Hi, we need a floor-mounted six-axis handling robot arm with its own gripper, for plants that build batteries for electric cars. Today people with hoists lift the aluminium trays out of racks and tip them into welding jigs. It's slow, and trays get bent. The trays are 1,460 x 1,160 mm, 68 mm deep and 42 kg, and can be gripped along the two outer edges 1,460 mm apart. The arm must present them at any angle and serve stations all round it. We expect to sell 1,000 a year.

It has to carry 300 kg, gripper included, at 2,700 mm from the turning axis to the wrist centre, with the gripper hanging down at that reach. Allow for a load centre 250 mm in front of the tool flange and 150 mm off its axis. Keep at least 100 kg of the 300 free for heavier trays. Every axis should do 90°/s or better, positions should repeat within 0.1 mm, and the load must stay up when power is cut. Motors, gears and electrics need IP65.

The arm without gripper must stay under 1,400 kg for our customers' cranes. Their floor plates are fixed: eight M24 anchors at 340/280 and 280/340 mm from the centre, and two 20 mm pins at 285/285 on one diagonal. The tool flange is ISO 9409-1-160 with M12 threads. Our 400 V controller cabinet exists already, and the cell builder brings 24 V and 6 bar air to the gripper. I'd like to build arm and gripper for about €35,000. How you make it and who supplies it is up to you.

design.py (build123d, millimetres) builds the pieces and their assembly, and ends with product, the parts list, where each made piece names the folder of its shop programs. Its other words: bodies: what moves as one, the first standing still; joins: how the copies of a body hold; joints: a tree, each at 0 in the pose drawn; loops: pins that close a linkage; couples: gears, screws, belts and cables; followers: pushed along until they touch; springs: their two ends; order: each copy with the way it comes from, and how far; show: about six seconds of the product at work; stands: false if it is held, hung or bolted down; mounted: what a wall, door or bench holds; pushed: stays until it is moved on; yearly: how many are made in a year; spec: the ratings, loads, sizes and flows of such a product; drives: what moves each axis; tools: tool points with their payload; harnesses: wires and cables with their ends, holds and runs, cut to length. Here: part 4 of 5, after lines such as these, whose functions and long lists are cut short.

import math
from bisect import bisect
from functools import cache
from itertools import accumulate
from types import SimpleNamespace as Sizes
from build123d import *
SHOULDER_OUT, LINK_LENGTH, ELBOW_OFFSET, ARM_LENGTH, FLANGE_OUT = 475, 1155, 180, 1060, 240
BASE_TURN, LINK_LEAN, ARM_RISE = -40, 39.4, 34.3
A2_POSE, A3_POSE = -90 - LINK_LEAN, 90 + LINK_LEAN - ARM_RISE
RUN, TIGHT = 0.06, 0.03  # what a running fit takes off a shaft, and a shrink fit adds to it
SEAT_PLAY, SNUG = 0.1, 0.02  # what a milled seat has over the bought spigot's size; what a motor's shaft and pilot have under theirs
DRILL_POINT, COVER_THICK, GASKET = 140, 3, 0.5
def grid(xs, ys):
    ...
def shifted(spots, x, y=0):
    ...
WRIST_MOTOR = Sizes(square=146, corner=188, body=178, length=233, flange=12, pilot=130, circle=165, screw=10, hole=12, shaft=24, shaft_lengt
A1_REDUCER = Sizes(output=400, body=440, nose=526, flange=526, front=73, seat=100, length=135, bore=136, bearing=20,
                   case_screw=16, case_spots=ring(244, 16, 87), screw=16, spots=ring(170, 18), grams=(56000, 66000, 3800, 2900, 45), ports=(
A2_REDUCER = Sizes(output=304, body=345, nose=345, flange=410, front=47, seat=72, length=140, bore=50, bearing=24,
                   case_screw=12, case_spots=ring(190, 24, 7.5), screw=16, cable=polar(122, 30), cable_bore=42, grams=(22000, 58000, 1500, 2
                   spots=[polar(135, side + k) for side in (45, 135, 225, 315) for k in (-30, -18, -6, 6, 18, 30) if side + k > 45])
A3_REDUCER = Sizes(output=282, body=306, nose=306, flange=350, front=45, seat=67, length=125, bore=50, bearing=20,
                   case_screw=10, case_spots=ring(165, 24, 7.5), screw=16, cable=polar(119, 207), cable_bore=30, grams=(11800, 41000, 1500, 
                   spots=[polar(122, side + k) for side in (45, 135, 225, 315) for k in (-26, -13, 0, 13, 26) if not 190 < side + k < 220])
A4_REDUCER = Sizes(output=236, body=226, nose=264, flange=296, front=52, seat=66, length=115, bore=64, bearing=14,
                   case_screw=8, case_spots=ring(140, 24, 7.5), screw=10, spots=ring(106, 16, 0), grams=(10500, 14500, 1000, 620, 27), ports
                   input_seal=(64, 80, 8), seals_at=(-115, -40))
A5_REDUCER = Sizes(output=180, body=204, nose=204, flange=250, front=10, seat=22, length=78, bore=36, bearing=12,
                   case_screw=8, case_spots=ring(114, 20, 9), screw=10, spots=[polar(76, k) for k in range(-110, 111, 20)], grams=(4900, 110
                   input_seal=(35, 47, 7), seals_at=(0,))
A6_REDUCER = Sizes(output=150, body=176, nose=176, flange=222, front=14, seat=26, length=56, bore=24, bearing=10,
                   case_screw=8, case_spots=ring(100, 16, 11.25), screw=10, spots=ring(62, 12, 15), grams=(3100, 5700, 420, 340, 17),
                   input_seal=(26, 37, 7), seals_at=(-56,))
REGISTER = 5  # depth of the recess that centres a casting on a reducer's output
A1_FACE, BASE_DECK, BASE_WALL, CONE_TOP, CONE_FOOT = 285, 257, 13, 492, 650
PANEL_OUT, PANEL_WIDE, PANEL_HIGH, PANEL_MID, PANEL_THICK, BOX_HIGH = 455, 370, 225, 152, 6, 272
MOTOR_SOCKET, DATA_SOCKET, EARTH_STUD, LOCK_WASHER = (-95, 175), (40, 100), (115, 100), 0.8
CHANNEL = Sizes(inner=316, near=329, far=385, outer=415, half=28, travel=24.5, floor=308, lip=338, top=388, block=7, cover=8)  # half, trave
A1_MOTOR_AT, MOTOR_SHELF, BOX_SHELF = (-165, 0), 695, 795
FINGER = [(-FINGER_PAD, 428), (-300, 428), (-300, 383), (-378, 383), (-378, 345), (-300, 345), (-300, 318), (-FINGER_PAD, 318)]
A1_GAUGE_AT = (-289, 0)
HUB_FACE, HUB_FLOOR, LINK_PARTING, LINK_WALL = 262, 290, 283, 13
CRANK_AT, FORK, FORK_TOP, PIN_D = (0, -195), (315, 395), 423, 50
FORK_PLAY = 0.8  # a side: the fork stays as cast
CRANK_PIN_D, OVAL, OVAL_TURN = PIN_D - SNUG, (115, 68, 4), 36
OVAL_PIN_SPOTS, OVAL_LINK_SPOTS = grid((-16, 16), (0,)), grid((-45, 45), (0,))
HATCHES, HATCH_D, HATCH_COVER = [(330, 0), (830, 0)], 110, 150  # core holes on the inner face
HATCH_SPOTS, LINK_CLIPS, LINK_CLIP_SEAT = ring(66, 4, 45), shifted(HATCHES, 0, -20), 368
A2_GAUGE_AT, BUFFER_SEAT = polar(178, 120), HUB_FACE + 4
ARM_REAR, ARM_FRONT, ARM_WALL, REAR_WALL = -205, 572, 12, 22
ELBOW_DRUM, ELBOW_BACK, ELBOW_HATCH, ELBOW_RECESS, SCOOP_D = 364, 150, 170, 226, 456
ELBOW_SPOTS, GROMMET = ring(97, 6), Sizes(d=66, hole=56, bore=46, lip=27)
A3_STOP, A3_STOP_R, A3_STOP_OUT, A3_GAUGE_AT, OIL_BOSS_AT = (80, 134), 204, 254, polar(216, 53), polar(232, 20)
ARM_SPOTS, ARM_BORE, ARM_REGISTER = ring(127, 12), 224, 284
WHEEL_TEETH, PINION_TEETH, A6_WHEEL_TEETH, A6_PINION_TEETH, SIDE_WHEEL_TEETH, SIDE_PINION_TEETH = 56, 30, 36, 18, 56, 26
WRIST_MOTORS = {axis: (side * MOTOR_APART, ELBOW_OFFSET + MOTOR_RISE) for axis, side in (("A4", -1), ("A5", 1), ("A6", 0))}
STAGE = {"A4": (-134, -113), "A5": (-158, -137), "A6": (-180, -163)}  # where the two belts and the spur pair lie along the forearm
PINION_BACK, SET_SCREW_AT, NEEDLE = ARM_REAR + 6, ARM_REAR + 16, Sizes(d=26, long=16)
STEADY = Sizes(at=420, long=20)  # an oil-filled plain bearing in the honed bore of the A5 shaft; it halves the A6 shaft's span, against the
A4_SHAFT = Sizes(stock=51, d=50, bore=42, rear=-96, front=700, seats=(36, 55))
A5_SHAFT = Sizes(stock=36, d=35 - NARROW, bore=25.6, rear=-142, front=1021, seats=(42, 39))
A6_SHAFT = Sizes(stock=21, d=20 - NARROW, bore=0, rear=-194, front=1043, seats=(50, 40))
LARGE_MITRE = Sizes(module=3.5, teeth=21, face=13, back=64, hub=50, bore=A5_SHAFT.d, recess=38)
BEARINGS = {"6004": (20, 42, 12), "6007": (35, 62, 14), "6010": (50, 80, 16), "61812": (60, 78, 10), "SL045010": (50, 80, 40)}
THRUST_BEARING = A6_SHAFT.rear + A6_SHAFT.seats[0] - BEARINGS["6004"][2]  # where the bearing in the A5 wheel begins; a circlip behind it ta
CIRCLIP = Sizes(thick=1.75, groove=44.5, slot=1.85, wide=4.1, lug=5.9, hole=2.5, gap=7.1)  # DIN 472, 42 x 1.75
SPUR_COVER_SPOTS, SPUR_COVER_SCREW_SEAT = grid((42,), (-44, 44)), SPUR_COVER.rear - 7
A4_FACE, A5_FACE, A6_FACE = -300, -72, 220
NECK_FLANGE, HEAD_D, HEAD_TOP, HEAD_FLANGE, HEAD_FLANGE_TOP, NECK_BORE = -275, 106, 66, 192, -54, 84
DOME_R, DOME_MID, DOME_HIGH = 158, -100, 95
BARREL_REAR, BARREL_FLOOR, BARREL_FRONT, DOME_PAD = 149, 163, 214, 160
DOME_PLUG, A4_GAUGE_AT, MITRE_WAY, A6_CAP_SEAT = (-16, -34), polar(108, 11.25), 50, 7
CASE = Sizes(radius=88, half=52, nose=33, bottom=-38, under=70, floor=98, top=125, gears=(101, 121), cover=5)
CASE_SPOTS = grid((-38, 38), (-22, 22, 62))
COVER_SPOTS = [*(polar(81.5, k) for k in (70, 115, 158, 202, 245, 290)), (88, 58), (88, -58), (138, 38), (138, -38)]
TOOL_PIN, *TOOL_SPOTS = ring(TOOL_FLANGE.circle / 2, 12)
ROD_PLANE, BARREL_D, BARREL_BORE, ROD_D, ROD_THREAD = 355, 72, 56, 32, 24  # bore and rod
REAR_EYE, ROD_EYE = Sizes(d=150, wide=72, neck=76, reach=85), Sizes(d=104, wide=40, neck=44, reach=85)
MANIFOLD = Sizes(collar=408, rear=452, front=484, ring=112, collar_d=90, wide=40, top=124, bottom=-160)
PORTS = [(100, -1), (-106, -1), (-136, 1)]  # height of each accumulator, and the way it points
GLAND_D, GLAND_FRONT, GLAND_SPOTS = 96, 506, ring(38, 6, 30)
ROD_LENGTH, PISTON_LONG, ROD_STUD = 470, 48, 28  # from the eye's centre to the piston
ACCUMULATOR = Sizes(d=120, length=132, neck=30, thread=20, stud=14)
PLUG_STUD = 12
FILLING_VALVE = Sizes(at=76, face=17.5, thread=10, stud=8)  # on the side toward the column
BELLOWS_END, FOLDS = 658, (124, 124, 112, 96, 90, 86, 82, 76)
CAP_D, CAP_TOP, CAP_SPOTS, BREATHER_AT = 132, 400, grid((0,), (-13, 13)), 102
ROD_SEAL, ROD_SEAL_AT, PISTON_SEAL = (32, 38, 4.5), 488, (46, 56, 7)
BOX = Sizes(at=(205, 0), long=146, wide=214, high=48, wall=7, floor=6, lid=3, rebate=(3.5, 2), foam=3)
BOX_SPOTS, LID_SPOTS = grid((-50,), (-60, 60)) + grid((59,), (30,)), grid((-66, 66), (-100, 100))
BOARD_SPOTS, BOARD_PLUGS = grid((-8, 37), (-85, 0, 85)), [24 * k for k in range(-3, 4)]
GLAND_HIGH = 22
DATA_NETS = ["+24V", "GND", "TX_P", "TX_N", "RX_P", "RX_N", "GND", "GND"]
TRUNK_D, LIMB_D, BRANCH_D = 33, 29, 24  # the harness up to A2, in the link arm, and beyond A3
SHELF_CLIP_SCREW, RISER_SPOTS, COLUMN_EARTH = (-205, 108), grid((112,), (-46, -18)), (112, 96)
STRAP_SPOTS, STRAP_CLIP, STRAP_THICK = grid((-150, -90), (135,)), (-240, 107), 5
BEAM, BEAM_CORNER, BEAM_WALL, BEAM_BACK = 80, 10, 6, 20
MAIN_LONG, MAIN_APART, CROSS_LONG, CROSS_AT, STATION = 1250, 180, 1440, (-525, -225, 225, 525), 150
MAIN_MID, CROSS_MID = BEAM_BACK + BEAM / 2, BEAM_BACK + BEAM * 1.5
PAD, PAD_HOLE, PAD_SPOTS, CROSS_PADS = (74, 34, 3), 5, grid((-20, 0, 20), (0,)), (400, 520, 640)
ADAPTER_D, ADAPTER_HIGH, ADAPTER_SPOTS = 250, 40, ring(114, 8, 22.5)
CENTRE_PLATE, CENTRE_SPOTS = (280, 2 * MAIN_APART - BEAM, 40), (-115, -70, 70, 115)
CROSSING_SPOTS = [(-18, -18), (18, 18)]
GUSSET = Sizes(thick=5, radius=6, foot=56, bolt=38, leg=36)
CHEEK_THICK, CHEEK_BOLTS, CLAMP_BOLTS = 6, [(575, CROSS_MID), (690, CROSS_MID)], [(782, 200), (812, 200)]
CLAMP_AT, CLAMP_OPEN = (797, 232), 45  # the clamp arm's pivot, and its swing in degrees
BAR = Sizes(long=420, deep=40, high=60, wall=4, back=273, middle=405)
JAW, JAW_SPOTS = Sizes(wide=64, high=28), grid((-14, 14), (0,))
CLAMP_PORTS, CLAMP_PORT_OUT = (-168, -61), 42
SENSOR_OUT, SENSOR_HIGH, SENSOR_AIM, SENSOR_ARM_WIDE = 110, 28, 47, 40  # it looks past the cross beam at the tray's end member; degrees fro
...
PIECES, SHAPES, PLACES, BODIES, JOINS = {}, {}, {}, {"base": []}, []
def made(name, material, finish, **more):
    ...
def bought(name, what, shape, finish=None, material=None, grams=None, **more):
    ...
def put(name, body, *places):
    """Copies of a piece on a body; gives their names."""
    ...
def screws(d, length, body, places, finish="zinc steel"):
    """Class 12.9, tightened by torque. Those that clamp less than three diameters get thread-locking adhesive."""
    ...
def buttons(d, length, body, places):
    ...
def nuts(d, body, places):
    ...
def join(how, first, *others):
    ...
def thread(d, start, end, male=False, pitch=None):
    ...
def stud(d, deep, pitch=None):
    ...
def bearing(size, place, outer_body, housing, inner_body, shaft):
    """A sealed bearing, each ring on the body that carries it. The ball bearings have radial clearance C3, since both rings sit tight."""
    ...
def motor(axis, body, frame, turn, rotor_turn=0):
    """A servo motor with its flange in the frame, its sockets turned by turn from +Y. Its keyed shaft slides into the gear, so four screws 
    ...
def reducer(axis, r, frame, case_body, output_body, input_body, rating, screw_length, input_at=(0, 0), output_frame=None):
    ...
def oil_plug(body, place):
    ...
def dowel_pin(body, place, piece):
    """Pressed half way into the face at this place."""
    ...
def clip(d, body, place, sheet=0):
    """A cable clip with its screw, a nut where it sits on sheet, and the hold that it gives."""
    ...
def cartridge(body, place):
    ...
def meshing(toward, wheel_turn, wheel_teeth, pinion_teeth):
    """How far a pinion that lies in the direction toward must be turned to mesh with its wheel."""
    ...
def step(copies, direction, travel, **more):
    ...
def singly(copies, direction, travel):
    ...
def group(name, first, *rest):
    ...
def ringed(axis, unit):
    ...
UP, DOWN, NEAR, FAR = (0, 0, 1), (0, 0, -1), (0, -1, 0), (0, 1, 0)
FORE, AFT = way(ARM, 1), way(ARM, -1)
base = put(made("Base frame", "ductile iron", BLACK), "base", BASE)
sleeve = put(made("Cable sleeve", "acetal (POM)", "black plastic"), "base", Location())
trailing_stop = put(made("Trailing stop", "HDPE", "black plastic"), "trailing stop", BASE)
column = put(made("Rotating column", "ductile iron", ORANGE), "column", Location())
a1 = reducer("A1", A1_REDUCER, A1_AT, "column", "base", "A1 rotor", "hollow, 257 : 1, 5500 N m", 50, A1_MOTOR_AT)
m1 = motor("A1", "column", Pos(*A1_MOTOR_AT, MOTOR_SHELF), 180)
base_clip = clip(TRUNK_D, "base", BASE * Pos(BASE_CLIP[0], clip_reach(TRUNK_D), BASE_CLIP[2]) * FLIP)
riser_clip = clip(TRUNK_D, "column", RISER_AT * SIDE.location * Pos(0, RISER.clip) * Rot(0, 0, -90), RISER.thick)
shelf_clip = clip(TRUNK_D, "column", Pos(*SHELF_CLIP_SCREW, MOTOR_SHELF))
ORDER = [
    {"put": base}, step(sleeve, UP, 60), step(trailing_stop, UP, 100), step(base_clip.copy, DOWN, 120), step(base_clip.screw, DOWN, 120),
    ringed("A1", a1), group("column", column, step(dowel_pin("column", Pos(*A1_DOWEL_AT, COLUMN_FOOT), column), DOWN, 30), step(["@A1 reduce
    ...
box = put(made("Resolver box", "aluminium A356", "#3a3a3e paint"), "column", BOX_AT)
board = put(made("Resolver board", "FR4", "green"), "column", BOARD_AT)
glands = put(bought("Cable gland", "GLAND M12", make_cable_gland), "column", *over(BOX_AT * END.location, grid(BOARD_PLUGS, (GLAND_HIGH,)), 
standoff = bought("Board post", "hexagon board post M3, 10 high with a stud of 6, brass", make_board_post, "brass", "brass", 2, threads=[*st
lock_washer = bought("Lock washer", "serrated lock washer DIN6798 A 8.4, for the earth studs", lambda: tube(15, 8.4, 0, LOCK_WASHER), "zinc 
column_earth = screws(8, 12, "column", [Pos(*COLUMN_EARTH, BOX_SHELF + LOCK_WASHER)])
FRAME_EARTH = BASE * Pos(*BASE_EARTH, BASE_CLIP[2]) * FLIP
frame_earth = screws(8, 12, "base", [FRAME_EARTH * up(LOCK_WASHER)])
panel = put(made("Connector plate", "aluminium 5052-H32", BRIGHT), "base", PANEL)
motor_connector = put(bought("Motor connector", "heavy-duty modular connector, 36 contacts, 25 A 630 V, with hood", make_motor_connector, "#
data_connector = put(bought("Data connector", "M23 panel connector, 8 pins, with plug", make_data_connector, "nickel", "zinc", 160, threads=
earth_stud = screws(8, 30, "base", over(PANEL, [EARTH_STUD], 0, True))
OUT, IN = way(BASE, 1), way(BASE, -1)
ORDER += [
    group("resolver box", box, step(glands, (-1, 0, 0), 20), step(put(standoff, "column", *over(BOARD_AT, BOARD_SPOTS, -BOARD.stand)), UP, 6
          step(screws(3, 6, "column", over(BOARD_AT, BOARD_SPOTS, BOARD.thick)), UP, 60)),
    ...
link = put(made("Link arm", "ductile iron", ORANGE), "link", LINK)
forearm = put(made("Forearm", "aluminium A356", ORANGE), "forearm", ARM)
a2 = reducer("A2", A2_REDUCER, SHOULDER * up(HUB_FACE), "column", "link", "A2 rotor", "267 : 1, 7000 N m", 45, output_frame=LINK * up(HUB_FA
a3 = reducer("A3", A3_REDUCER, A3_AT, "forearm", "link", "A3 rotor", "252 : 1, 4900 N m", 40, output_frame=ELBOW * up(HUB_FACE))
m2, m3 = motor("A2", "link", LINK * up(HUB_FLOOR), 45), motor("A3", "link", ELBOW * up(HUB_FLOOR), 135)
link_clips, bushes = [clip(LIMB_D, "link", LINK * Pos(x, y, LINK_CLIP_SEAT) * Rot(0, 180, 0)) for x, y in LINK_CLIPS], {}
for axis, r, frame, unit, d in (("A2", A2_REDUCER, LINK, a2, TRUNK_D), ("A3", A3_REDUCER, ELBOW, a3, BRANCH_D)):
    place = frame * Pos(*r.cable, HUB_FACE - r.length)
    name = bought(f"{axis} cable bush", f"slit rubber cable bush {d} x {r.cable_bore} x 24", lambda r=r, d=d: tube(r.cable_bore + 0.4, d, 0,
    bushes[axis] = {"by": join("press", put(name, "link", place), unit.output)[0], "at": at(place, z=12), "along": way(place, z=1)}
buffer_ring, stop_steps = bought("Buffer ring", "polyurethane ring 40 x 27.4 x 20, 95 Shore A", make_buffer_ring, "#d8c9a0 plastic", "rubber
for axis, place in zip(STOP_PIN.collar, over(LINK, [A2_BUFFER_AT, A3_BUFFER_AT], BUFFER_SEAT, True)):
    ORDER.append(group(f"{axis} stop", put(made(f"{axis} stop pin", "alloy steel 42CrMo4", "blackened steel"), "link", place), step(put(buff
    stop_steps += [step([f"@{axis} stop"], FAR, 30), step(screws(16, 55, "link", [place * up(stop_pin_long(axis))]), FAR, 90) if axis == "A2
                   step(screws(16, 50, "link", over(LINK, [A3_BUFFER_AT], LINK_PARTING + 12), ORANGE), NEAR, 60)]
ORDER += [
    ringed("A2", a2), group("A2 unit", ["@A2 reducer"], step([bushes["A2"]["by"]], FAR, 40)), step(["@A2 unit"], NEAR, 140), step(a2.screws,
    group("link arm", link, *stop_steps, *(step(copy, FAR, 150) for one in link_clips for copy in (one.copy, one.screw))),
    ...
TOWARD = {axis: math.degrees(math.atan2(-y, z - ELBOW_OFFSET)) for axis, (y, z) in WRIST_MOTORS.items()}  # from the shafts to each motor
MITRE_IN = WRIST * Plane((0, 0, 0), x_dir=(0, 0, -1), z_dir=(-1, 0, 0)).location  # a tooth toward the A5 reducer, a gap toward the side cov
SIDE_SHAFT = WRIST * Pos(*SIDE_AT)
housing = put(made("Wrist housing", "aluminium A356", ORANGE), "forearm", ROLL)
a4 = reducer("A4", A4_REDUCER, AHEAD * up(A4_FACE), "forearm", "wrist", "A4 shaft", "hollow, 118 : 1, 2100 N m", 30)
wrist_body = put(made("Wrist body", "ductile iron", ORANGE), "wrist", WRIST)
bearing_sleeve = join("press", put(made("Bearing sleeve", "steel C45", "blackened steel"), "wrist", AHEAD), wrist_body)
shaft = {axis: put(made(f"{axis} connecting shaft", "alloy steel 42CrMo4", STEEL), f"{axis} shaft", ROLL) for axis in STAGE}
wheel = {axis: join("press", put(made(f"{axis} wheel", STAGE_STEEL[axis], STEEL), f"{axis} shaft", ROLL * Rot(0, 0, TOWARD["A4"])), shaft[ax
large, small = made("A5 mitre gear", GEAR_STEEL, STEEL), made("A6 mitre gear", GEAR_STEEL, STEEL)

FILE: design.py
a5_driver, a6_driver = join("press", put(large, "A5 shaft", MITRE_IN), shaft["A5"]), join("press", put(small, "A6 shaft", MITRE_IN), shaft["A6"])
steady_ring = join("glue", put(made("Steady ring", "sintered bronze", "bronze"), "A6 shaft", ROLL * up(STEADY.at)), shaft["A6"])  # oil-tolerant retaining compound
needles = bought("Needle bearing", "drawn cup needle bearing HK2016, 20 x 26 x 16", lambda: tube(NEEDLE.d + TIGHT, A6_SHAFT.d + TIGHT + RUN / 2, 0, NEEDLE.long), STEEL, "bearing steel", 19)
needles = join("press", put(needles, "A5 shaft", ROLL * up(A5_SHAFT.front - NEEDLE.long)), shaft["A5"])
join("press", shaft["A4"], a4.input)
# The bearing between the wheels is pressed onto the A5 wheel on the bench. Its outer ring then slides into the A4 wheel, so no fitting force passes the balls
wheel_bearing = bearing("6010", ROLL * up(STAGE["A4"][0]), "A4 shaft", [], "A5 shaft", wheel["A5"])
join("glue", wheel_bearing[:1], wheel["A4"])  # oil-proof anaerobic retaining compound, against creep
toothed_belt = bought("Toothed belt", "high-torque toothed belt HTD 680-8M-20, glass cords, oil resistant", make_toothed_belt, "black rubber", "rubber NBR", 76)
belts = {axis: put(toothed_belt, "forearm", ROLL * Rot(0, 0, TOWARD[axis]) * up(sum(STAGE[axis]) / 2)) for axis in ("A4", "A5")}
circlip = put(bought("Circlip", "bore circlip DIN 472 42 x 1.75, groove 44.5 x 1.85", make_circlip, "blackened steel", "spring steel", 5, flexible=True), "A5 shaft", ROLL * up(THRUST_BEARING - CIRCLIP.thick))
spur_cover = put(made("Spur cover", "aluminium 6061-T6", BRIGHT), "forearm", ROLL)  # it rides in on the A5 wheel's hub, and is bedded in sealant on the rear wall
small_cap = bought("Sealing cap 42", "sealing cap 42 x 6, NBR on steel", lambda: sealing_cap(42), "black rubber", "rubber NBR", 12)
ORDER += [
    step(housing, FORE, 40), step(screws(12, 50, "forearm", over(ROLL, ARM_SPOTS, ARM_FRONT - REGISTER + 28)), FORE, 170),
    group("A6 shaft", shaft["A6"], step(steady_ring, AFT, 650)),
    group("A5 shaft", shaft["A5"], step(bearing("6007", AHEAD * up(-LARGE_MITRE.back - BEARINGS["6007"][2]), "wrist", bearing_sleeve, "A5 shaft", shaft["A5"]), FORE, 60),
          step(a5_driver, FORE, 40), step(needles, FORE, 40), step(bearing_sleeve, AFT, 1200), step(["@A6 shaft"], AFT, 1300), step(a6_driver, FORE, 40)),
    ringed("A4", a4), group("A5 wheel", wheel["A5"], step(wheel_bearing, FORE, 50)),
    group("wrist drive", wrist_body, step(cartridge("wrist", AHEAD * Pos(*A4_GAUGE_AT, NECK_FLANGE)), FORE, 20), step(["@A5 shaft"], AFT, 320), step(["@A4 reducer"], AFT, 1000),
          *singly(screws(10, 45, "wrist", over(AHEAD, A4_REDUCER.spots, NECK_FLANGE), ORANGE), FORE, 70), step(shaft["A4"], AFT, 920), step(wheel["A4"], AFT, 160),
          step(["@A5 wheel"], AFT, 120), step(bearing("6004", ROLL * up(THRUST_BEARING), "A5 shaft", wheel["A5"], "A6 shaft", shaft["A6"]), AFT, 70),
          step(join("snap", circlip, wheel["A5"]), AFT, 60), step(spur_cover, AFT, 60), step(wheel["A6"], AFT, 60)),
    step(["@wrist drive"], FORE, 950), *({"put": belt, "in_place": "threaded"} for belt in belts.values()),  # the belts go in slack, looped round their wheels
    step(a4.screws, FORE, 50), step(screws(6, 16, "forearm", over(ROLL, SPUR_COVER_SPOTS, SPUR_COVER_SCREW_SEAT, True)), AFT, 40),
    step(bearing("6004", ROLL * up(A6_SHAFT.rear), "forearm", [], "A6 shaft", shaft["A6"]), AFT, 40),
    step(join("press", put(small_cap, "forearm", ROLL * up(A6_SHAFT.rear - 6.2)), forearm), AFT, 30)]

# ---------------------------------------------------------------- wrist: A5, the side gears and A6
swing = put(made("Swing housing", "ductile iron", ORANGE), "swing", WRIST)
a5 = reducer("A5", A5_REDUCER, WRIST * up(A5_FACE), "swing", "wrist", "A5 input", "129 : 1, 2100 N m", 25)
a5_driven = join("press", put(large, "A5 input", WRIST * FLIP), a5.input)
gear_case = put(made("Gear case", "aluminium A356", ORANGE), "swing", WRIST)
side, side_steps = {}, []
for body, name, frame, turn in (("first cross shaft", "Side wheel", WRIST * Rot(0, 0, 180), 0), ("second cross shaft", "Side pinion", SIDE_SHAFT, meshing(0, 180, SIDE_WHEEL_TEETH, SIDE_PINION_TEETH))):
    keyed = frame * Rot(0, 0, turn)
    cross = put(made("Cross shaft", "alloy steel 42CrMo4", STEEL), body, keyed)
    side[body] = Sizes(mitre=join("press", put(small, body, frame), cross), gear=join("press", put(made(name, GEAR_STEEL, STEEL), body, keyed), cross))
    key = put(bought("Parallel key", "parallel key DIN6885 A 6 x 6 x 16, steel C45", make_parallel_key, STEEL, "steel C45", 4), body, keyed)
    # The lower bearing goes onto its shaft on the bench; the upper one is pressed on both rings at once, with the shaft's end on the anvil
    ORDER.append(group(body, cross, step(bearing("6004", frame * up(HEAD_TOP - 10), "swing", gear_case, body, cross), FAR, 80)))
    side_steps += [step([f"@{body}"], NEAR, 180), step(bearing("6004", frame * up(CASE.floor - 12), "swing", gear_case, body, cross), FAR, 60),
                   step(side[body].mitre, NEAR, 90), {"put": key, "path": [way(keyed, 6), way(keyed, z=40)]}, step(side[body].gear, FAR, 40)]
a6 = reducer("A6", A6_REDUCER, AHEAD * up(A6_FACE), "swing", "flange", "A6 input", "166 : 1, 1100 N m", 25)
a6_driven = join("press", put(small, "A6 input", SIDE_SHAFT * Plane((0, 0, 0), x_dir=(0, 0, -1), z_dir=(1, 0, 0)).location), a6.input)
flange = put(made("Tool flange", "alloy steel 42CrMo4", "blackened steel"), "flange", AHEAD)
dowel = dowel_pin("flange", TOOL * Pos(*TOOL_PIN), flange)
a6_cap = join("press", put(small_cap, "flange", AHEAD * up(A6_FACE - A6_CAP_SEAT + 6) * FLIP), a6.output)
ORDER += [
    ringed("A5", a5), group("A5 unit", ["@A5 reducer"], step(a5_driven, FAR, 40)),  # on the bench, with the input shaft's far end on the anvil
    group("swing housing", swing, step(["@A5 unit"], FAR, 300), step(a5.screws, FAR, 40)),
    {"put": ["@swing housing"], "path": [[0, -55, 0], way(WRIST, 300)]}, step(screws(10, 35, "wrist", over(WRIST, A5_REDUCER.spots, HEAD_FLANGE_TOP), ORANGE), FAR, 170),
    group("gear case", gear_case, *side_steps,
          step(join("press", put(bought("Sealing cap 50", "sealing cap 50 x 6, NBR on steel", lambda: sealing_cap(MITRE_WAY), "black rubber", "rubber NBR", 16), "swing", SIDE_SHAFT * up(CASE.bottom + 1)), gear_case), NEAR, 20),
          step(put(made("Side cover gasket", GASKET_PAPER, GASKET_PAPER), "swing", WRIST * up(CASE.top)), FAR, 20),
          step(put(made("Wrist side cover", "aluminium 5052-H32", ORANGE), "swing", WRIST * up(CASE.top + GASKET)), FAR, 20),
          step(screws(6, 16, "swing", over(WRIST, COVER_SPOTS, CASE.top + GASKET + CASE.cover), ORANGE), FAR, 30)),
    step(bearing("61812", WRIST * up(HEAD_TOP - 10), "wrist", wrist_body, "swing", gear_case), FAR, 30),
    step(["@gear case"], FAR, 200), step(screws(8, 20, "swing", over(AHEAD, CASE_SPOTS, BARREL_FLOOR - 8)), FORE, 100),
    ringed("A6", a6), group("A6 unit", ["@A6 reducer"], step(a6_driven, AFT, 40), step(a6_cap, FORE, 20)), step(["@A6 unit"], FORE, 120), step(a6.screws, FORE, 50),
    group("tool flange", flange, step(dowel, FORE, 30)), step(["@tool flange"], FORE, 20), step(screws(10, 25, "flange", over(AHEAD, A6_REDUCER.spots, FLANGE_OUT - 11)), FORE, 50),
    step(oil_plug("swing", *over(WRIST, [DOME_PLUG], DOME_MID - DOME_HIGH + 7, True)), NEAR, 30)]
for sign in (1, -1):
    place = over(WRIST * SIDE.location, [(0, A5_FACE - A5_REDUCER.seat - 16)], sign * DOME_PAD, sign < 0)[0]
    ORDER.append(step(cartridge("swing", place), way(place, z=1), 20))

# ---------------------------------------------------------------- wrist motors
motors, pinion = {"A1": m1, "A2": m2, "A3": m3}, {}
for axis, (y, z) in WRIST_MOTORS.items():
    frame = ROLL * Pos(z - ELBOW_OFFSET, -y)
    turn = 0 if axis in belts else meshing(TOWARD[axis], TOWARD["A4"], A6_WHEEL_TEETH, A6_PINION_TEETH)
    motors[axis] = motor(axis, "forearm", frame * up(ARM_REAR) * FLIP, 90, -turn)
    keyed = frame * Rot(0, 0, turn)
    pinion[axis] = put(made(f"{axis} pinion", STAGE_STEEL[axis], STEEL), f"{axis} rotor", keyed)
    if axis in belts:
        join("glue", pinion[axis], motors[axis].rotor)  # retaining compound, against fretting under the belt's pull
    set_screw = put(bought("Set screw M6x6", "ISO4026 M6x6", make_set_screw, "blackened steel"), f"{axis} rotor", *over(keyed * END.location, [(0, SET_SCREW_AT)], (SNUG - WRIST_MOTOR.shaft) / 2 - 6, True))
    ORDER += [group(f"{axis} motor", motors[axis].all, step(pinion[axis], FORE, 60), step(set_screw, way(keyed, -1), 20)),
              step([f"@{axis} motor"], AFT, 120), step(motors[axis].screws, AFT, 270)]
arm_clip = clip(BRANCH_D, "forearm", ARM * END.location * Pos(*STRAP_CLIP, ARM_REAR - STRAP_THICK) * Rot(0, 180, 0), STRAP_THICK)
ELBOW_COVER = ARM * SIDE.location * up(ELBOW_BACK + GASKET)
elbow_cover = put(made("Elbow cover", "mild steel S235", ORANGE), "forearm", ELBOW_COVER)
grommet = put(bought("Grommet", "slit rubber grommet for a 56 hole in 3 mm, bore 46, with a dust lip in which the harness turns", make_grommet, "black rubber", "rubber NBR", 20), "forearm", ELBOW_COVER)
ORDER += [
    step(put(made("Cable strap", "mild steel S235", "zinc steel"), "forearm", ARM * END.location * up(ARM_REAR - STRAP_THICK)), AFT, 30),
    step(screws(8, 20, "forearm", over(ARM * END.location, STRAP_SPOTS, ARM_REAR - STRAP_THICK, True)), AFT, 30), step(arm_clip.copy, AFT, 30), step(arm_clip.screw, AFT, 30), step(arm_clip.nut, FORE, 12),
    step(put(made("Elbow gasket", GASKET_PAPER, GASKET_PAPER), "forearm", ELBOW_COVER * up(-GASKET)), FAR, 20),
    step(elbow_cover, FAR, 20), step(buttons(6, 12, "forearm", over(ELBOW_COVER, ELBOW_SPOTS, COVER_THICK)), FAR, 20), step(grommet, FAR, 20),
    step(cartridge("link", LINK * Pos(*A2_GAUGE_AT, LINK_PARTING + 14)), NEAR, 20),
    step(cartridge("forearm", *over(ARM * SIDE.location, [A3_GAUGE_AT], A3_REDUCER.seat - HUB_FACE - 22, True)), NEAR, 20),
    step(cartridge("column", Pos(*A1_GAUGE_AT, FINGER[-1][1]) * FLIP), DOWN, 12),
    *(one for unit in motors.values() for one in unit.plugging)]

# ---------------------------------------------------------------- counterbalance
PULLED, PUSHED, CYLINDER_UP = way(CYLINDER, z=1), way(CYLINDER, z=-1), way(CYLINDER, 1)
barrel = put(made("Cylinder barrel", "structural steel S355", BLACK), "cylinder", CYLINDER)
rear_eye = join("weld", put(made("Rear eye", "cast steel", BLACK), "cylinder", CYLINDER), barrel)
manifold = join("weld", put(made("Manifold", "cast steel", BLACK), "cylinder", CYLINDER), barrel)
rod_threads = [thread(ROD_THREAD, (0, 0, z0), (0, 0, z1), True, 2) for z0, z1 in ((-ROD_LENGTH - 4, -ROD_LENGTH - ROD_STUD), (4 - ROD_EYE.reach, ROD_STUD - ROD_EYE.reach))]
piston_rod = put(made("Piston rod", "alloy steel 42CrMo4", "chrome", threads=rod_threads), "piston rod", PISTON_ROD)
PISTON_AT = PISTON_ROD * up(-ROD_LENGTH - PISTON_LONG)
piston = put(made("Piston", "ductile iron", STEEL, threads=[thread(ROD_THREAD, (0, 0, PISTON_LONG), (0, 0, PISTON_LONG - ROD_STUD - 4), pitch=2)]), "piston rod", PISTON_AT)
rod_eye = put(made("Rod eye", "cast steel", BLACK, threads=[thread(ROD_THREAD, (0, 0, ROD_EYE.reach), (0, 0, ROD_EYE.reach - ROD_STUD - 4), pitch=2)]), "piston rod", PISTON_ROD * FLIP)
join("glue", piston_rod, piston, rod_eye)  # thread-locking adhesive
rod_gland = put(made("Rod gland", "ductile iron", "blackened steel"), "cylinder", CYLINDER)
bellows = join("press", put(bought("Bellows", "conical rubber bellows 96 / 32, 110 to 330 long, vented", make_bellows, "black rubber", "rubber CR", 180), "cylinder", CYLINDER), rod_gland)
band_clamp = bought("Band clamp", "stainless band clamp 90 to 110", lambda: tube(GLAND_D + 7.2, GLAND_D + 5.6, 0, 12), "stainless steel", "stainless steel", 24, flexible=True)
band_clamp = join("clamp", put(band_clamp, "cylinder", CYLINDER * up(MANIFOLD.front + 6)), bellows)
rod_clamp = bought("Rod band clamp", "stainless band clamp 25 to 40", lambda: tube(ROD_D + 7.2, ROD_D + 5.6, 0, 9), "stainless steel", "stainless steel", 7, flexible=True)
rod_clamp = put(rod_clamp, "piston rod", CYLINDER * up(BELLOWS_END - 11.9))  # behind the bead of the cuff, which it draws onto the rod
rear_pin = join("press", put(made("Rear pivot pin", "alloy steel 42CrMo4", STEEL), "column", TAIL), column)
crank_pin = put(made("Crank pin", "alloy steel 42CrMo4", STEEL), "link", CRANK * Rot(0, 0, OVAL_TURN))
BEARING_AT, GALLERY = up(ROD_PLANE - BEARINGS["SL045010"][2] / 2), [(0, (MANIFOLD.rear + MANIFOLD.front) / 2)]
accumulator = bought("Accumulator", "diaphragm accumulator 0.75 l, 330 bar, with gas valve, stud M20x1.5 with face seal", make_accumulator, BLACK, "steel", 3200, threads=stud(ACCUMULATOR.thread, ACCUMULATOR.stud, 1.5))
filling_valve = bought("Filling valve", "hydraulic test and filling coupling M16x2 with check valve and cap, 630 bar, stud M10x1 with face seal",
                       lambda: fitting(FILLING_VALVE.thread, FILLING_VALVE.stud, 17, 8, (14, 14), (19, 37)), "zinc steel", "steel", 65, threads=stud(FILLING_VALVE.thread, FILLING_VALVE.stud, 1))
cup = lambda name, sizes: bought(name, "hydraulic seal {} x {} x {}, polyurethane u-cup, 400 bar".format(*sizes), lambda: tube(sizes[1] + 0.7, sizes[0] - 0.6, 0, sizes[2]), "blue rubber", "rubber", 6)
ORDER += [
    group("piston", piston_rod, step(piston, PUSHED, 60), {"put": put(cup("Piston seal", PISTON_SEAL), "piston rod", PISTON_AT * up(16)), "in_place": "opened"}),
    group("gland", rod_gland, {"put": put(cup("Rod seal", ROD_SEAL), "cylinder", CYLINDER * up(ROD_SEAL_AT)), "in_place": "opened"},
          {"put": put(bought("Gland O-ring", "ORING 52x2.5", lambda: o_ring(BARREL_BORE - 4, 2.5), "black rubber", "rubber NBR"), "cylinder", CYLINDER * up(MANIFOLD.front - 5.25)), "in_place": "opened"}),
    group("bellows", bellows, step(band_clamp, PUSHED, 30), step(rod_clamp, PULLED, 20)),
    group("counterbalance", barrel, step(manifold, PULLED, 60), step(rear_eye, PUSHED, 20), step(["@piston"], PULLED, 280), step(["@gland"], PULLED, 240),
          step(screws(8, 40, "cylinder", over(CYLINDER, GLAND_SPOTS, GLAND_FRONT)), PULLED, 60),
          step(["@bellows"], PULLED, 230),
          step(rod_eye, PULLED, 50), step(bearing("SL045010", CRANK * BEARING_AT, "piston rod", rod_eye, "link", []), NEAR, 60),
          step(bearing("SL045010", TAIL * BEARING_AT, "cylinder", rear_eye, "column", []), NEAR, 80),
          *(step(put(accumulator, "cylinder", *over(CYLINDER, [(x, 0)], MANIFOLD.front if sign > 0 else MANIFOLD.rear, sign < 0)), way(CYLINDER, z=sign), 15) for x, sign in PORTS),
          step(put(bought("Pressure gauge", "pressure gauge 40, 0 to 400 bar, M12x1 with face seal", make_pressure_gauge, "stainless steel", "stainless steel", 110, threads=stud(12, PLUG_STUD, 1)), "cylinder",
                   over(CYLINDER * END.location, GALLERY, MANIFOLD.top)[0] * Rot(0, 0, 90)), CYLINDER_UP, 20),
          step(put(bought("Bursting disc", "bursting disc plug 320 bar, M12x1 with face seal", lambda: fitting(12, PLUG_STUD, 17, 8), "blackened steel", "stainless steel", 25, threads=stud(12, PLUG_STUD, 1)), "cylinder",
                   *over(CYLINDER * END.location, GALLERY, MANIFOLD.bottom, True)), way(CYLINDER, -1), 20),
          step(put(filling_valve, "cylinder", *over(CYLINDER * SIDE.location, shifted(GALLERY, FILLING_VALVE.at), -FILLING_VALVE.face, True)), FAR, 20),
          step(put(bought("Breather", "breather filter M10x1 with cap", lambda: fitting(10, 6, 14, 10, (16, 62), (24, 76)), "#c9b23a plastic", "brass", 60, threads=stud(10, 6, 1)), "cylinder",
                   *over(CYLINDER * END.location, [(0, BREATHER_AT)], BARREL_D / 2 - 1.5)), CYLINDER_UP, 15)),
    step(rear_pin, NEAR, 90), {"put": ["@counterbalance"], "path": [[0, -100, 0]], "turn": {"at": at(TAIL), "axis": list(NEAR), "angle": 14}},
    *(step(put(made("Crank spacer", "steel C45", "blackened steel"), "link", CRANK * up(z)), way(LINK, 0, -1), 110) for z in (FORK[0] + FORK_PLAY, ROD_PLANE + BEARINGS["SL045010"][2] / 2)),
    step(crank_pin, NEAR, 160), step(put(made("Oval plate", "stainless steel 304", "stainless steel"), "link", CRANK * Rot(0, 0, OVAL_TURN) * up(FORK_TOP - 3)), NEAR, 20),
    step(buttons(8, 16, "link", over(LINK, oval_spots(OVAL_PIN_SPOTS + OVAL_LINK_SPOTS), FORK_TOP - 3 + OVAL[2])), NEAR, 30),
    step(put(made("Pivot cap", "steel C45", BLACK), "column", TAIL), NEAR, 40), step(screws(10, 45, "column", over(TAIL, CAP_SPOTS, CAP_TOP)), NEAR, 60)]

# ---------------------------------------------------------------- covers that close over the harness
lid = put(made("Resolver box lid", "aluminium 5052-H32", "#3a3a3e paint"), "column", BOX_AT * up(BOX.high))
ORDER += [
    step(put(made("Lid gasket", "foam", "black rubber"), "column", BOX_AT * up(BOX.high - BOX.rebate[1])), UP, 40),  # closed-cell EPDM, squeezed by a third
    step(lid, UP, 40), step(buttons(4, 10, "column", over(BOX_AT, LID_SPOTS, BOX.high + BOX.lid)), UP, 40),
    step(put(made("Link cover", "mild steel S235", ORANGE), "link", *over(LINK, HATCHES, HUB_FACE - 1, True)), FAR, 10),
    step(buttons(6, 12, "link", over(LINK, [spot for hatch in HATCHES for spot in shifted(HATCH_SPOTS, *hatch)], HUB_FACE - 1 - COVER_THICK, True)), FAR, 16)]

# ---------------------------------------------------------------- gripper
ALONG_Y = Rot(0, 0, 90)
SIDES = {1: TOOL, -1: TOOL * Rot(0, 0, 180)}  # the two halves are alike
adapter = put(made("Gripper adapter", "aluminium 6061-T6", BLACK), "flange", TOOL)

main_beams = put(made("Main beam", "aluminium 6063-T6", BLACK), "flange", *(half * Pos(0, MAIN_APART, MAIN_MID) for half in SIDES.values()))
cross_beams = put(made("Cross beam", "aluminium 6063-T6", BLACK), "flange", *(TOOL * Pos(x, 0, CROSS_MID) * ALONG_Y for x in CROSS_AT))
CROSSINGS = [spot for x in CROSS_AT for y in (MAIN_APART, -MAIN_APART) for spot in shifted(CROSSING_SPOTS, x, y)]
BEAM_FRONT, BEAM_JOINT = CROSS_MID + BEAM / 2, CROSS_MID - BEAM / 2
VALVES_AT = TOOL * Pos(CROSS_AT[1], 0, BEAM_JOINT)
valves = bought("Valve terminal", "valve terminal, four 5/2 valves 24 V with two coils each, which stay as they are without power, and an input module", make_valve_terminal, "#2c2d31 plastic", "aluminium", 1900,
                threads=[thread(8, (0, y, 0), (0, y, -14)) for y in FOOT_BOLTS[1:3]])
valves = put(valves, "flange", VALVES_AT)
ORDER += [
    step(adapter, FORE, 30), step(screws(12, 40, "flange", over(TOOL, TOOL_SPOTS, 20)), FORE, 70),
    step(put(made("Centre plate", "aluminium 6061-T6", BRIGHT), "flange", TOOL), FORE, 20), step(screws(12, 65, "flange", over(TOOL, ADAPTER_SPOTS, ADAPTER_HIGH + CENTRE_PLATE[2])), FORE, 80)]
for (sign, half), main in zip(SIDES.items(), main_beams):
    ORDER += [step([main], way(half, y=1), 20), step(screws(10, 100, "flange", over(half * SIDE.location, grid(CENTRE_SPOTS, (MAIN_MID,)), -MAIN_APART - BEAM / 2, True), BLACK), way(half, y=1), 110)]
ORDER += [step(cross_beams, FORE, 20), step(screws(10, 180, "flange", over(TOOL, CROSSINGS, BEAM_BACK, True), BLACK), AFT, 190), step(nuts(10, "flange", over(TOOL, CROSSINGS, BEAM_FRONT)), FORE, 30),
          step(valves, AFT, 20), step(screws(8, 90, "flange", over(TOOL, grid(CROSS_AT[1:2], FOOT_BOLTS[1:3]), BEAM_FRONT)), FORE, 100)]
pad, clamps = made("Beam pad", "aluminium 5052-H32", BRIGHT), {}
for (sign, half), main in zip(SIDES.items(), main_beams):
    wall, outward, inward = half * SIDE.location, way(half, y=1), way(half, y=-1)
    for spots, frame, direction in ((grid(range(-4 * STATION, 5 * STATION, STATION), (-MAIN_APART,)), half * up(BEAM_BACK) * FLIP, AFT),
                                    (grid(range(-2 * STATION, 3 * STATION, STATION), (-MAIN_MID,)), wall * up(-MAIN_APART - BEAM / 2) * FLIP, outward),
                                    (grid((-2 * STATION, 2 * STATION), (MAIN_MID,)), wall * up(BEAM / 2 - MAIN_APART), inward)):
        pads = join("glue", put(pad, "flange", *(place * ALONG_Y for place in over(frame, spots, 0))), [main])
        ORDER.append({"put": pads, "path": [[5 * v for v in direction], way(half, z=-20 if direction is AFT else -120)]})
    for x, cross in zip(CROSS_AT[::sign], cross_beams):
        ORDER.append(step(join("glue", put(pad, "flange", *over(half, grid((x,), CROSS_PADS), BEAM_JOINT, True)), [cross]), AFT, 5))
    for turn, y, direction in ((180, MAIN_APART + BEAM / 2, outward), (0, MAIN_APART - BEAM / 2, inward)):
        ORDER += singly(put(made("Gusset", "aluminium 5052-H32", BRIGHT), "flange", *(half * Pos(x, y, BEAM_JOINT) * Rot(0, 0, turn) * FLIP for x in CROSS_AT[::3])), AFT, 100)
    legs, outer = grid(GUSSET_BOLTS, (MAIN_MID,)), -MAIN_APART - BEAM / 2 - GUSSET.thick
    heads = over(wall, legs, outer, True)
    if sign > 0:  # the first bolt also holds the sensor's arm
        sensor_arm = heads[0] * Pos(-SENSOR_OUT, 0) * Rot(0, 0, SENSOR_AIM - 180)
        SENSOR_AT = sensor_arm * SIDE.location * Pos(0, SENSOR_HIGH, -GUSSET.thick)
        sensor = put(bought("Part sensor", "optical distance sensor M18, switching point 25 to 600 mm, 24 V, with lead", make_part_sensor, "#222222 plastic", "brass", 90,
                            threads=[thread(18, (0, 0, 0), (0, 0, 34), True, 1)]), "flange", SENSOR_AT)
        ORDER += [step(put(made("Sensor arm", "aluminium 5052-H32", BRIGHT), "flange", sensor_arm), outward, 10), step(sensor, way(SENSOR_AT, z=-1), 50)]
        heads[0] *= up(GUSSET.thick)
    feet = grid(CROSS_AT[::3], FOOT_BOLTS[:2])
    ORDER += [step(screws(8, 110 if sign > 0 else 100, "flange", heads[:1]) + screws(8, 100, "flange", heads[1:]), outward, 120), *singly(nuts(8, "flange", over(wall, legs, outer + BEAM + 2 * GUSSET.thick)), inward, 30),
              step(screws(8, 100, "flange", over(half, feet, BEAM_JOINT - GUSSET.thick, True)), AFT, 200), step(nuts(8, "flange", over(half, feet, BEAM_FRONT)), FORE, 30)]
    for x in CROSS_AT:
        end, pivot, right, left = half * END.location * up(x), half * Pos(x, *CLAMP_AT), way(half, 1), way(half, -1)
        body = f"{'far' if sign > 0 else 'near'} {'upper' if sign * x > 0 else 'lower'} clamp"
        what, out = "pneumatic clamp cylinder with toggle that locks past dead centre, bore 50, 120 N m at 6 bar", BEAM / 2 + CHEEK_THICK
        holes = [thread(8, (s * BEAM / 2, y - CLAMP_AT[0], z - CLAMP_AT[1]), (s * (BEAM / 2 - 18), y - CLAMP_AT[0], z - CLAMP_AT[1])) for s in (1, -1) for y, z in CLAMP_BOLTS]
        top = BAR.back - CLAMP_AT[1]
        unit = (put(bought("Clamp cylinder", what, make_clamp_body, BRIGHT, "aluminium", 1600, threads=holes), "flange", pivot)
                + put(bought("Clamp arm", what, make_clamp_arm, "blackened steel", "steel", 400, threads=[thread(8, (a, b, top), (a, b, top - 15)) for a, b in JAW_SPOTS]), body, pivot))
        clamps.setdefault(body, []).append(Sizes(unit=unit, pivot=pivot, half=half, x=x))
        cheeks = put(made("Cheek plate", "aluminium 5052-H32", BRIGHT), "flange", end * up(BEAM / 2), end * up(-out))
        ORDER += [step(cheeks[:1], right, 10), step(cheeks[1:], left, 10), step(screws(8, 100, "flange", over(end, CHEEK_BOLTS, out)), right, 110), step(nuts(8, "flange", over(end, CHEEK_BOLTS, -out, True)), left, 20),
                  step(unit, outward, 80), step(screws(8, 20, "flange", over(end, CLAMP_BOLTS, out)), right, 30), step(screws(8, 20, "flange", over(end, CLAMP_BOLTS, -out, True)), left, 30)]
tray = put(bought("Battery tray", "battery tray of an electric car, the workpiece", make_battery_tray, BRIGHT, "aluminium", 42000, prop=True), "flange", TOOL)
ORDER.append(step(tray, FORE, 100))
for body, pair in clamps.items():
    half, x = pair[0].half, pair[0].x
    bar = half * Pos(math.copysign(BAR.middle, x), CLAMP_AT[0], BAR.back + BAR.high / 2) * Rot(0, 0, 180 * (x < 0))
    jaws = [half * Pos(clamp.x, CLAMP_AT[0], BAR.back + BAR.high) for clamp in pair]
    ORDER += [step(put(made("Clamp bar", "aluminium 6063-T6", BRIGHT), body, bar), FORE, 80), step(put(made("Jaw", "aluminium 6061-T6", BRIGHT), body, *jaws), FORE, 20),
              step(screws(8, 100, body, [place for jaw in jaws for place in over(jaw, JAW_SPOTS, JAW.high)]), FORE, 110)]

# ================================================================ mechanism
JOINTS, COUPLES = [], []


def hinge(name, on, moves, frame, z=0, span=None, pose=0):
    JOINTS.append({"name": name, "type": "hinge", "on": on, "moves": moves, "at": at(frame, z=z), "axis": way(frame, z=1), **({"range": [round(end - pose, 1) for end in span]} if span else {})})


def geared(body, on, frame, z, drive, ratio, follower, driver, **more):
    """A body that turns with another joint."""
    hinge(body, on, body, frame, z)
    COUPLES.append({"follows": body, "drive": drive, "ratio": ratio, "between": follower + driver, **more})


# Each range is the axis's own. The controller bars the poses in which the wrist or the gripper would meet another link.
hinge("A1", "base", "column", Location(), A1_FACE + A1_REDUCER.length / 2, (-185, 185), -BASE_TURN)
hinge("A2", "column", "link", SHOULDER, HUB_FACE - A2_REDUCER.length / 2, (-140, -5), A2_POSE)
hinge("A3", "link", "forearm", ELBOW, HUB_FACE - A3_REDUCER.length / 2, (-120, 168), A3_POSE)
hinge("A4", "forearm", "wrist", AHEAD, A4_FACE - A4_REDUCER.length / 2, (-350, 350))
hinge("A5", "wrist", "swing", WRIST, A5_FACE - A5_REDUCER.length / 2, (-122.5, 122.5))
hinge("A6", "swing", "flange", AHEAD, A6_FACE - A6_REDUCER.length / 2, (-350, 350))
geared("A1 rotor", "column", Pos(*A1_MOTOR_AT), MOTOR_SHELF + 80, "A1", 257, a1.input, a1.output, unit=True)
geared("A2 rotor", "link", LINK, HUB_FLOOR + 80, "A2", 267, a2.input, a2.output, unit=True)
geared("A3 rotor", "forearm", ELBOW, HUB_FACE - 60, "A3", -253, a3.input, a3.output, unit=True)  # it runs in the link's motor, on the same axis: 252 turns from there
geared("A4 shaft", "forearm", ROLL, A4_SHAFT.front, "A4", 118, a4.input, a4.output, unit=True)
geared("A5 input", "wrist", WRIST, A5_FACE - 40, "A5", -129, a5.input, a5.case, unit=True)
# The wrist is a differential: A4 also turns the A5 and A6 shafts, and A5 the A6 shaft. The controller allows for it; the couples leave it out
geared("A5 shaft", "wrist", AHEAD, -LARGE_MITRE.back, "A5 input", -1, a5_driver, a5_driven)
geared("A6 input", "swing", AHEAD, A6_FACE - 35, "A6", 166, a6.input, a6.output, unit=True)
geared("second cross shaft", "swing", SIDE_SHAFT, CASE.under, "A6 input", -1, side["second cross shaft"].mitre, a6_driven)
geared("first cross shaft", "swing", WRIST, CASE.under, "second cross shaft", -SIDE_PINION_TEETH / SIDE_WHEEL_TEETH, side["first cross shaft"].gear, side["second cross shaft"].gear)
geared("A6 shaft", "forearm", ROLL, A6_SHAFT.rear, "first cross shaft", 1, a6_driver, side["first cross shaft"].mitre)
for axis, (y, z) in WRIST_MOTORS.items():
    geared(f"{axis} rotor", "forearm", ROLL * Pos(z - ELBOW_OFFSET, -y), ARM_REAR - 80, f"{axis} shaft",
           WHEEL_TEETH / PINION_TEETH if axis in belts else -A6_WHEEL_TEETH / A6_PINION_TEETH, pinion[axis], wheel[axis], **({"belt": belts[axis][0]} if axis in belts else {}))
hinge("trailing stop", "base", "trailing stop", Location(), CHANNEL.lip, (CHANNEL.block - CHANNEL.travel, CHANNEL.travel - CHANNEL.block))
hinge("cylinder pivot", "column", "cylinder", TAIL, ROD_PLANE)
JOINTS.append({"name": "piston", "type": "slide", "on": "cylinder", "moves": "piston rod", "at": at(CYLINDER, z=MANIFOLD.front), "axis": PULLED, "range": [-56, 149]})
for body, pair in clamps.items():
    hinge(body, "flange", body, pair[0].pivot * Rot(0, -90, 0), 0, (0, CLAMP_OPEN))
RATINGS = {"A1": (5500, 13500, 105), "A2": (6100, 17500, 101), "A3": (4900, 12250, 107), "A4": (2100, 5000, 140), "A5": (2100, 5000, 113), "A6": (1100, 2700, 180)}  # N m rated, peak; degrees a second
DRIVES = [{"joint": axis, "by": motors[axis].stator + motors[axis].rotor, "rated": rated, "peak": peak, "speed": speed, "brake": True, **({"with": f"A{int(axis[1]) - 1}"} if axis > "A4" else {})}
          for axis, (rated, peak, speed) in RATINGS.items()]
DRIVES += [{"joint": body, "by": clamp.unit, "rated": 120, "peak": 120, "speed": 90} for body, pair in clamps.items() for clamp in pair]

# ================================================================ wiring
# The cabinet is left out. It holds the rectifier, the six drive channels, the brake outputs and the safety board.
#   400 V three-phase: drive channels A1 to A3 (5.6 kW: 10 A, 19 A at stall, 55 A peak) and A4 to A6 (3.1 kW: 6 A, 10 A at stall, 24 A peak) -> motor connector -> one screened cable a motor
#   24 V, 1.2 A a brake: brake outputs -> motor connector -> the pair in each motor cable; without power the brakes hold
#   24 V, 0.5 A: cabinet supply -> data connector -> resolver board, which makes 5 V and 3.3 V and reads resolvers and winding sensors, one screened cable a motor
#   24 V, 0.5 A and air at 6 bar: the cell's tool supply -> valve terminal -> clamps and part sensor
#   Stop buttons, gate and enabling switch go to the safety board on two channels; it cuts the drives and the brake outputs.
CORE_COLOURS = ["white", "brown", "green", "yellow", "grey", "pink", "blue", "red"]
MOTOR_TAILS = {"A2": ("shoulder", 355, 275), "A3": ("upper link", 355, 300), "A4": ("arm", 150, 185), "A5": ("arm", 445, 490), "A6": ("arm", 280, 325)}  # from where; power, resolver
GLAND_TAILS, BOARD_TAIL, DATA_TAIL, WIRED_AFTER = {2: 415, 3: 405, 4: 390, 5: 380, 6: 370}, 50, 45, motors["A6"].plugs[-1]


def spot(frame, x, y, z, along, **more):
    return {"at": at(frame, x, y, z), "along": way(frame, *along), **more}


def sleeved(*via):
    return {"via": list(via), "cover": "braid"}


def signal_cable(start, end, nets, amps=0.05):
    return {"kind": "8x0.25 screened robot cable, twisted pairs", "d": 6, "from": start, "to": end,
            "cores": [[net, str(pin), str(pin), colour, amps] for pin, (net, colour) in enumerate(zip(nets, CORE_COLOURS), 1)]}


def board_way(k):
    """Plug k of the resolver board, its gland, and the run between them. The resolvers' six are JST XH; the seventh, with 24 V and the data link, is a Micro-Fit."""
    return ({f"J{k}": {"board": board[0], "ref": f"J{k}", "keyed": f"marked X{k}", "fitted_in_place": True}},
            {f"gland {k}": spot(BOX_AT, -BOX.long / 2 - 10, BOARD_PLUGS[k - 1], GLAND_HIGH, (1, 0, 0), by=glands[k - 1])}, [f"J{k}", BOARD_TAIL if k < 7 else DATA_TAIL, f"gland {k}"])


def robot_harness():
    ends = {"X30": {"on": panel[0], "drawn": motor_connector[0], "by": "heavy-duty 36", "at": at(PANEL, *MOTOR_SOCKET, PANEL_THICK - 18), "out": IN, "amps": 25, "mm2": 4},
            "X31": {"on": panel[0], "drawn": data_connector[0], "by": "M23 8", "at": at(PANEL, *DATA_SOCKET, PANEL_THICK - 22), "out": IN},
            "PE base": {"on": earth_stud[0], "by": "ring M8", "at": at(PANEL, *EARTH_STUD), "out": list(UP), "row": IN},
            "PE column": {"on": column_earth[0], "by": "ring M8", "at": [*COLUMN_EARTH, BOX_SHELF], "out": [-1, 0, 0], "row": list(UP)}}
    holds = {"base": base_clip.hold, "riser": riser_clip.hold, "shelf": shelf_clip.hold, "A2": bushes["A2"], "shoulder": spot(LINK, *A2_REDUCER.cable, HUB_FLOOR + 6, UP),
             "lower link": link_clips[0].hold, "upper link": link_clips[1].hold, "A3": bushes["A3"], "arm": arm_clip.hold}
    runs = [sleeved("X30", 275, "base"), ["X31", 225, "base"], ["PE base", 300, "base"],
            ["base", 1020, at(BASE, 50, 0, 110), [0, 0, 260], [0, 0, 500], "riser"],  # twists along A1
            ["riser", 190, "PE column"], ["gland 7", 180, "riser"], sleeved("riser", 425, [0, 60, 830], [-60, 135, 770], "shelf"),
            ["riser", 435, [-10, -70, 825], [-70, -125, 755], [-130, -120, 750], "A1 power"], *([f"gland {k}", long, "shelf"] for k, long in GLAND_TAILS.items()),
            ["shelf", 565, at(SHOULDER, 60, 0, -90), "A2"], ["A2", 165, "shoulder"], sleeved("shoulder", 250, "lower link"), sleeved("lower link", 505, "upper link"),
            sleeved("upper link", 405, at(ELBOW, *A3_REDUCER.cable, HUB_FLOOR), "A3"),
            sleeved("A3", 840, at(ELBOW_COVER, z=-60), at(ELBOW_COVER, z=40), at(ARM, -70, -340, 30), at(ARM, -190, -340, 70), "arm"),
            *([hold, long, f"{axis} {kind}"] for axis, (hold, *tails) in MOTOR_TAILS.items() for kind, long in zip(("power", "resolver"), tails))]
    cables = [signal_cable("X31", "J7", DATA_NETS, 0.5)]
    for end, hold, run in map(board_way, range(2, 8)):
        ends, holds, runs = ends | end, holds | hold, runs + [run]
    for k, (axis, unit) in enumerate(motors.items(), 1):
        size, d, amps = (4, 12.5, 16) if k < 4 else (1.5, 9.5, 6)  # 16 A holds the rated load at full reach
        cores = [(f"U{k}", "black", amps), (f"V{k}", "brown", amps), (f"W{k}", "grey", amps), ("PE", "green-yellow", 0), (f"BRAKE{k}+", "red 0.75 mm2", 1.2), (f"BRAKE{k}-", "blue 0.75 mm2", 1.2)]
        ends[f"{axis} power"] = unit.ends[0]
        cables.append({"kind": f"6x{size} screened robot cable 600 V", "d": d, "from": "X30", "to": f"{axis} power",  # four such cores and a brake pair of 0.75
                       "cores": [[net, str(6 * k - 6 + pin), str(pin), colour, load] for pin, (net, colour, load) in enumerate(cores, 1)]})
        if k > 1:
            ends[f"{axis} resolver"] = unit.ends[1]
            cables.append(signal_cable(f"J{k}", f"{axis} resolver", resolver_nets(k)))
    return {"name": "Robot", "after": WIRED_AFTER, "ends": ends, "holds": holds, "runs": runs, "cables": cables, "wires": [["PE", "PE base.1", "PE column.1", "10 mm2 flex green-yellow"]]}


def base_earth_lead():
    ends = {"stud": {"on": earth_stud[0], "by": "ring M8", "at": at(PANEL, *EARTH_STUD), "out": way(BASE, y=-1), "row": IN},
            "frame": {"on": frame_earth[0], "by": "ring M8", "at": at(FRAME_EARTH), "out": OUT, "row": list(DOWN)}}
    return {"name": "Base earth", "after": WIRED_AFTER, "ends": ends, "runs": [["stud", 245, "frame"]], "wires": [["PE", "stud.1", "frame.1", "10 mm2 flex green-yellow"]]}


def a1_resolver_lead():
    end, hold, run = board_way(1)
    return {"name": "A1 resolver", "after": WIRED_AFTER, "ends": end | {"A1 resolver": m1.ends[1]}, "holds": hold, "runs": [run, ["gland 1", 355, "A1 resolver"]],
            "cables": [signal_cable("J1", "A1 resolver", resolver_nets(1))]}


HOSE_CLIPS, MAIN_HOSE_CLIPS = (330, 465), {CROSS_AT[2]: [(-42, MAIN_MID + 14)], CROSS_AT[3]: [(-42, MAIN_MID - 14), (375, MAIN_MID - 14)]}
HOSE_LENGTHS = dict(zip(CROSS_AT, ((500, 480, 140), (395, 375, 140), (345, 325, 280, 140), (365, 355, 420, 195, 140))))  # from each valve port to the first clip, then from clip to clip
HOSE_TAIL = 495


def clamp_hoses(clamp):
    """The two air hoses of a clamp with their clips: over the main beam, and along the side of the cross beam."""
    side = 1 if clamp.half is TOOL else -1
    x = side * clamp.x
    face, out, lengths = 1 if x == CROSS_AT[0] else -1, math.copysign(VALVE_PORT_OUT, x), HOSE_LENGTHS[x]
    seats = [(main_beams[side < 0], Plane((a, side * (MAIN_APART + BEAM / 2), z), x_dir=(1, 0, 0), z_dir=(0, side, 0))) for a, z in MAIN_HOSE_CLIPS.get(x, ())]
    seats += [(cross_beams[CROSS_AT.index(x)], Plane((x + face * BEAM / 2, side * y, CROSS_MID), x_dir=(0, 1, 0), z_dir=(face, 0, 0))) for y in HOSE_CLIPS]
    ends, holds = {}, {}
    for k, (carrier, plane) in enumerate(seats, 1):
        place = TOOL * plane.location
        copy = join("glue", put(bought("Hose clip", "self-adhesive clip for two hoses of 6", make_hose_clip, "black plastic", "PA6", 2), "flange", place), [carrier])
        ORDER.append(step(copy, way(place, z=1), 20))
        holds[f"clip {k}"] = spot(place, 0, 0, HOSE_CLIP.high, (1, 0, 0), by=copy[0])
    runs = [[f"clip {k}", long, f"clip {k + 1}"] for k, long in enumerate(lengths[2:], 1)]
    for name, y, z, lead in zip(("shut", "open"), VALVE_PORTS[2:] if x in CROSS_AT[1:3] else VALVE_PORTS[:2], CLAMP_PORTS, lengths):
        ends[f"valve {name}"] = {"on": valves[0], "by": "fitting", "at": at(VALVES_AT, out, side * y, VALVE_PORT_HIGH), "out": AFT}
        ends[f"clamp {name}"] = {"on": clamp.unit[0], "by": "fitting", "at": at(clamp.pivot, 0, CLAMP_PORT_OUT, z), "out": way(clamp.pivot, y=1)}
        runs += [[f"valve {name}", lead, at(TOOL, CROSS_AT[1] + out + min(0, x / 8), side * MAIN_APART, -8), "clip 1"],
                 [f"clip {len(seats)}", HOSE_TAIL, at(TOOL, x + face * 70, side * (CLAMP_AT[0] + 30), CLAMP_AT[1] + z), f"clamp {name}"]]
    return {"name": f"Hoses of {clamp.unit[0]}", "ends": ends, "holds": holds, "runs": runs,
            "cables": [{"kind": "PU hose 6x4 blue", "d": 6, "from": f"valve {name}", "to": f"clamp {name}"} for name in ("shut", "open")]}


def sensor_lead():
    return {"name": "Part sensor", "runs": [["sensor", 650, at(TOOL, -700, MAIN_APART + BEAM / 2, -25), at(TOOL, -420, MAIN_APART, -25), "terminal"]], "cables": [{"kind": "3x0.25 cable", "d": 4.5, "from": "terminal", "to": "sensor", "amps": 0.1}],
            "ends": {"sensor": {"on": sensor[0], "by": "mould", "at": at(SENSOR_AT, z=34), "out": way(SENSOR_AT, z=1)},
                     "terminal": {"on": valves[0], "by": "M8 3", "at": at(VALVES_AT, -VALVE_PORT_OUT, 0, VALVE_PORT_HIGH), "out": AFT}}}


def tool_supply(name, by, port, kind, d, long, **more):
    """A lead of the valve terminal that goes on to the cell's supply."""
    # The cell builder's dress pack along the arm isn't fitted, so the lead ends open behind the gripper
    return {"name": name, "runs": [["terminal", long, "cell"]], "cables": [{"kind": kind, "d": d, "from": "cell", "to": "terminal", **more}],
            "ends": {"terminal": {"on": valves[0], "by": by, "at": at(VALVES_AT, *port), "out": AFT},
                     "cell": {"by": "open", "body": "flange", "at": at(VALVES_AT, port[0] / 4, -MAIN_APART, -150), "out": way(TOOL, y=1)}}}


HARNESSES = [robot_harness(), base_earth_lead(), a1_resolver_lead(), *(clamp_hoses(clamp) for pair in clamps.values() for clamp in pair), sensor_lead(),
             tool_supply("Tool supply 24 V", "M12 5", (0, 0, VALVE_SOCKET), "5x0.34 cable", 5.5, 210, amps=0.5),
             tool_supply("Tool air", "fitting", (VALVE_PORT_OUT, 0, VALVE_PORT_HIGH), "PU hose 8x6 blue", 8, 240)]

@cache
def solid(name):
    return SHAPES[name]()


if __name__ == "__main__":
    assembly = Compound(children=[
        *[place * solid("Base frame") for place in PLACES["Base frame"]],  # Base frame
        *[place * solid("Cable sleeve") for place in PLACES["Cable sleeve"]],  # Cable sleeve
        *[place * solid("Trailing stop") for place in PLACES["Trailing stop"]],  # Trailing stop
        *[place * solid("Rotating column") for place in PLACES["Rotating column"]],  # Rotating column
        *[place * solid("A1 reducer case") for place in PLACES["A1 reducer case"]],  # A1 reducer case
        *[place * solid("A1 reducer output") for place in PLACES["A1 reducer output"]],  # A1 reducer output
        *[place * solid("A1 reducer input gear") for place in PLACES["A1 reducer input gear"]],  # A1 reducer input gear
        *[place * solid("A1 main bearing") for place in PLACES["A1 main bearing"]],  # A1 main bearing
        *[place * solid("A1 output seal") for place in PLACES["A1 output seal"]],  # A1 output seal
        *[place * solid("A1 rear seal") for place in PLACES["A1 rear seal"]],  # A1 rear seal
        *[place * solid("A1 O-ring") for place in PLACES["A1 O-ring"]],  # A1 O-ring
        *[place * solid("Painted cap screw M16x50") for place in PLACES["Painted cap screw M16x50"]],  # Painted cap screw M16x50
        *[place * solid("Main motor housing") for place in PLACES["Main motor housing"]],  # Main motor housing
        *[place * solid("Main motor stator") for place in PLACES["Main motor stator"]],  # Main motor stator
        *[place * solid("Main motor rotor") for place in PLACES["Main motor rotor"]],  # Main motor rotor
        *[place * solid("Main motor brake") for place in PLACES["Main motor brake"]],  # Main motor brake
        *[place * solid("Main motor resolver") for place in PLACES["Main motor resolver"]],  # Main motor resolver
        *[place * solid("Cap screw M12x35") for place in PLACES["Cap screw M12x35"]],  # Cap screw M12x35
        *[place * solid("Power plug") for place in PLACES["Power plug"]],  # Power plug
        *[place * solid("Resolver plug") for place in PLACES["Resolver plug"]],  # Resolver plug
        *[place * solid("Cable clip 33") for place in PLACES["Cable clip 33"]],  # Cable clip 33
        *[place * solid("Cap screw M8x16") for place in PLACES["Cap screw M8x16"]],  # Cap screw M8x16
        *[place * solid("Nut M8") for place in PLACES["Nut M8"]],  # Nut M8
        *[place * solid("Cap screw M16x55") for place in PLACES["Cap screw M16x55"]],  # Cap screw M16x55
        *[place * solid("Input shaft seal") for place in PLACES["Input shaft seal"]],  # Input shaft seal
        *[place * solid("Stop finger") for place in PLACES["Stop finger"]],  # Stop finger
        *[place * solid("Painted cap screw M12x35") for place in PLACES["Painted cap screw M12x35"]],  # Painted cap screw M12x35
        *[place * solid("Stop cover") for place in PLACES["Stop cover"]],  # Stop cover
        *[place * solid("Button screw M8x20") for place in PLACES["Button screw M8x20"]],  # Button screw M8x20
        *[place * solid("Lifting bracket") for place in PLACES["Lifting bracket"]],  # Lifting bracket
        *[place * solid("Cap screw M20x40") for place in PLACES["Cap screw M20x40"]],  # Cap screw M20x40
        *[place * solid("Riser bracket") for place in PLACES["Riser bracket"]],  # Riser bracket
        *[place * solid("Resolver box") for place in PLACES["Resolver box"]],  # Resolver box
        *[place * solid("Resolver board") for place in PLACES["Resolver board"]],  # Resolver board
        *[place * solid("Cable gland") for place in PLACES["Cable gland"]],  # Cable gland
        *[place * solid("Cap screw M8x12") for place in PLACES["Cap screw M8x12"]],  # Cap screw M8x12
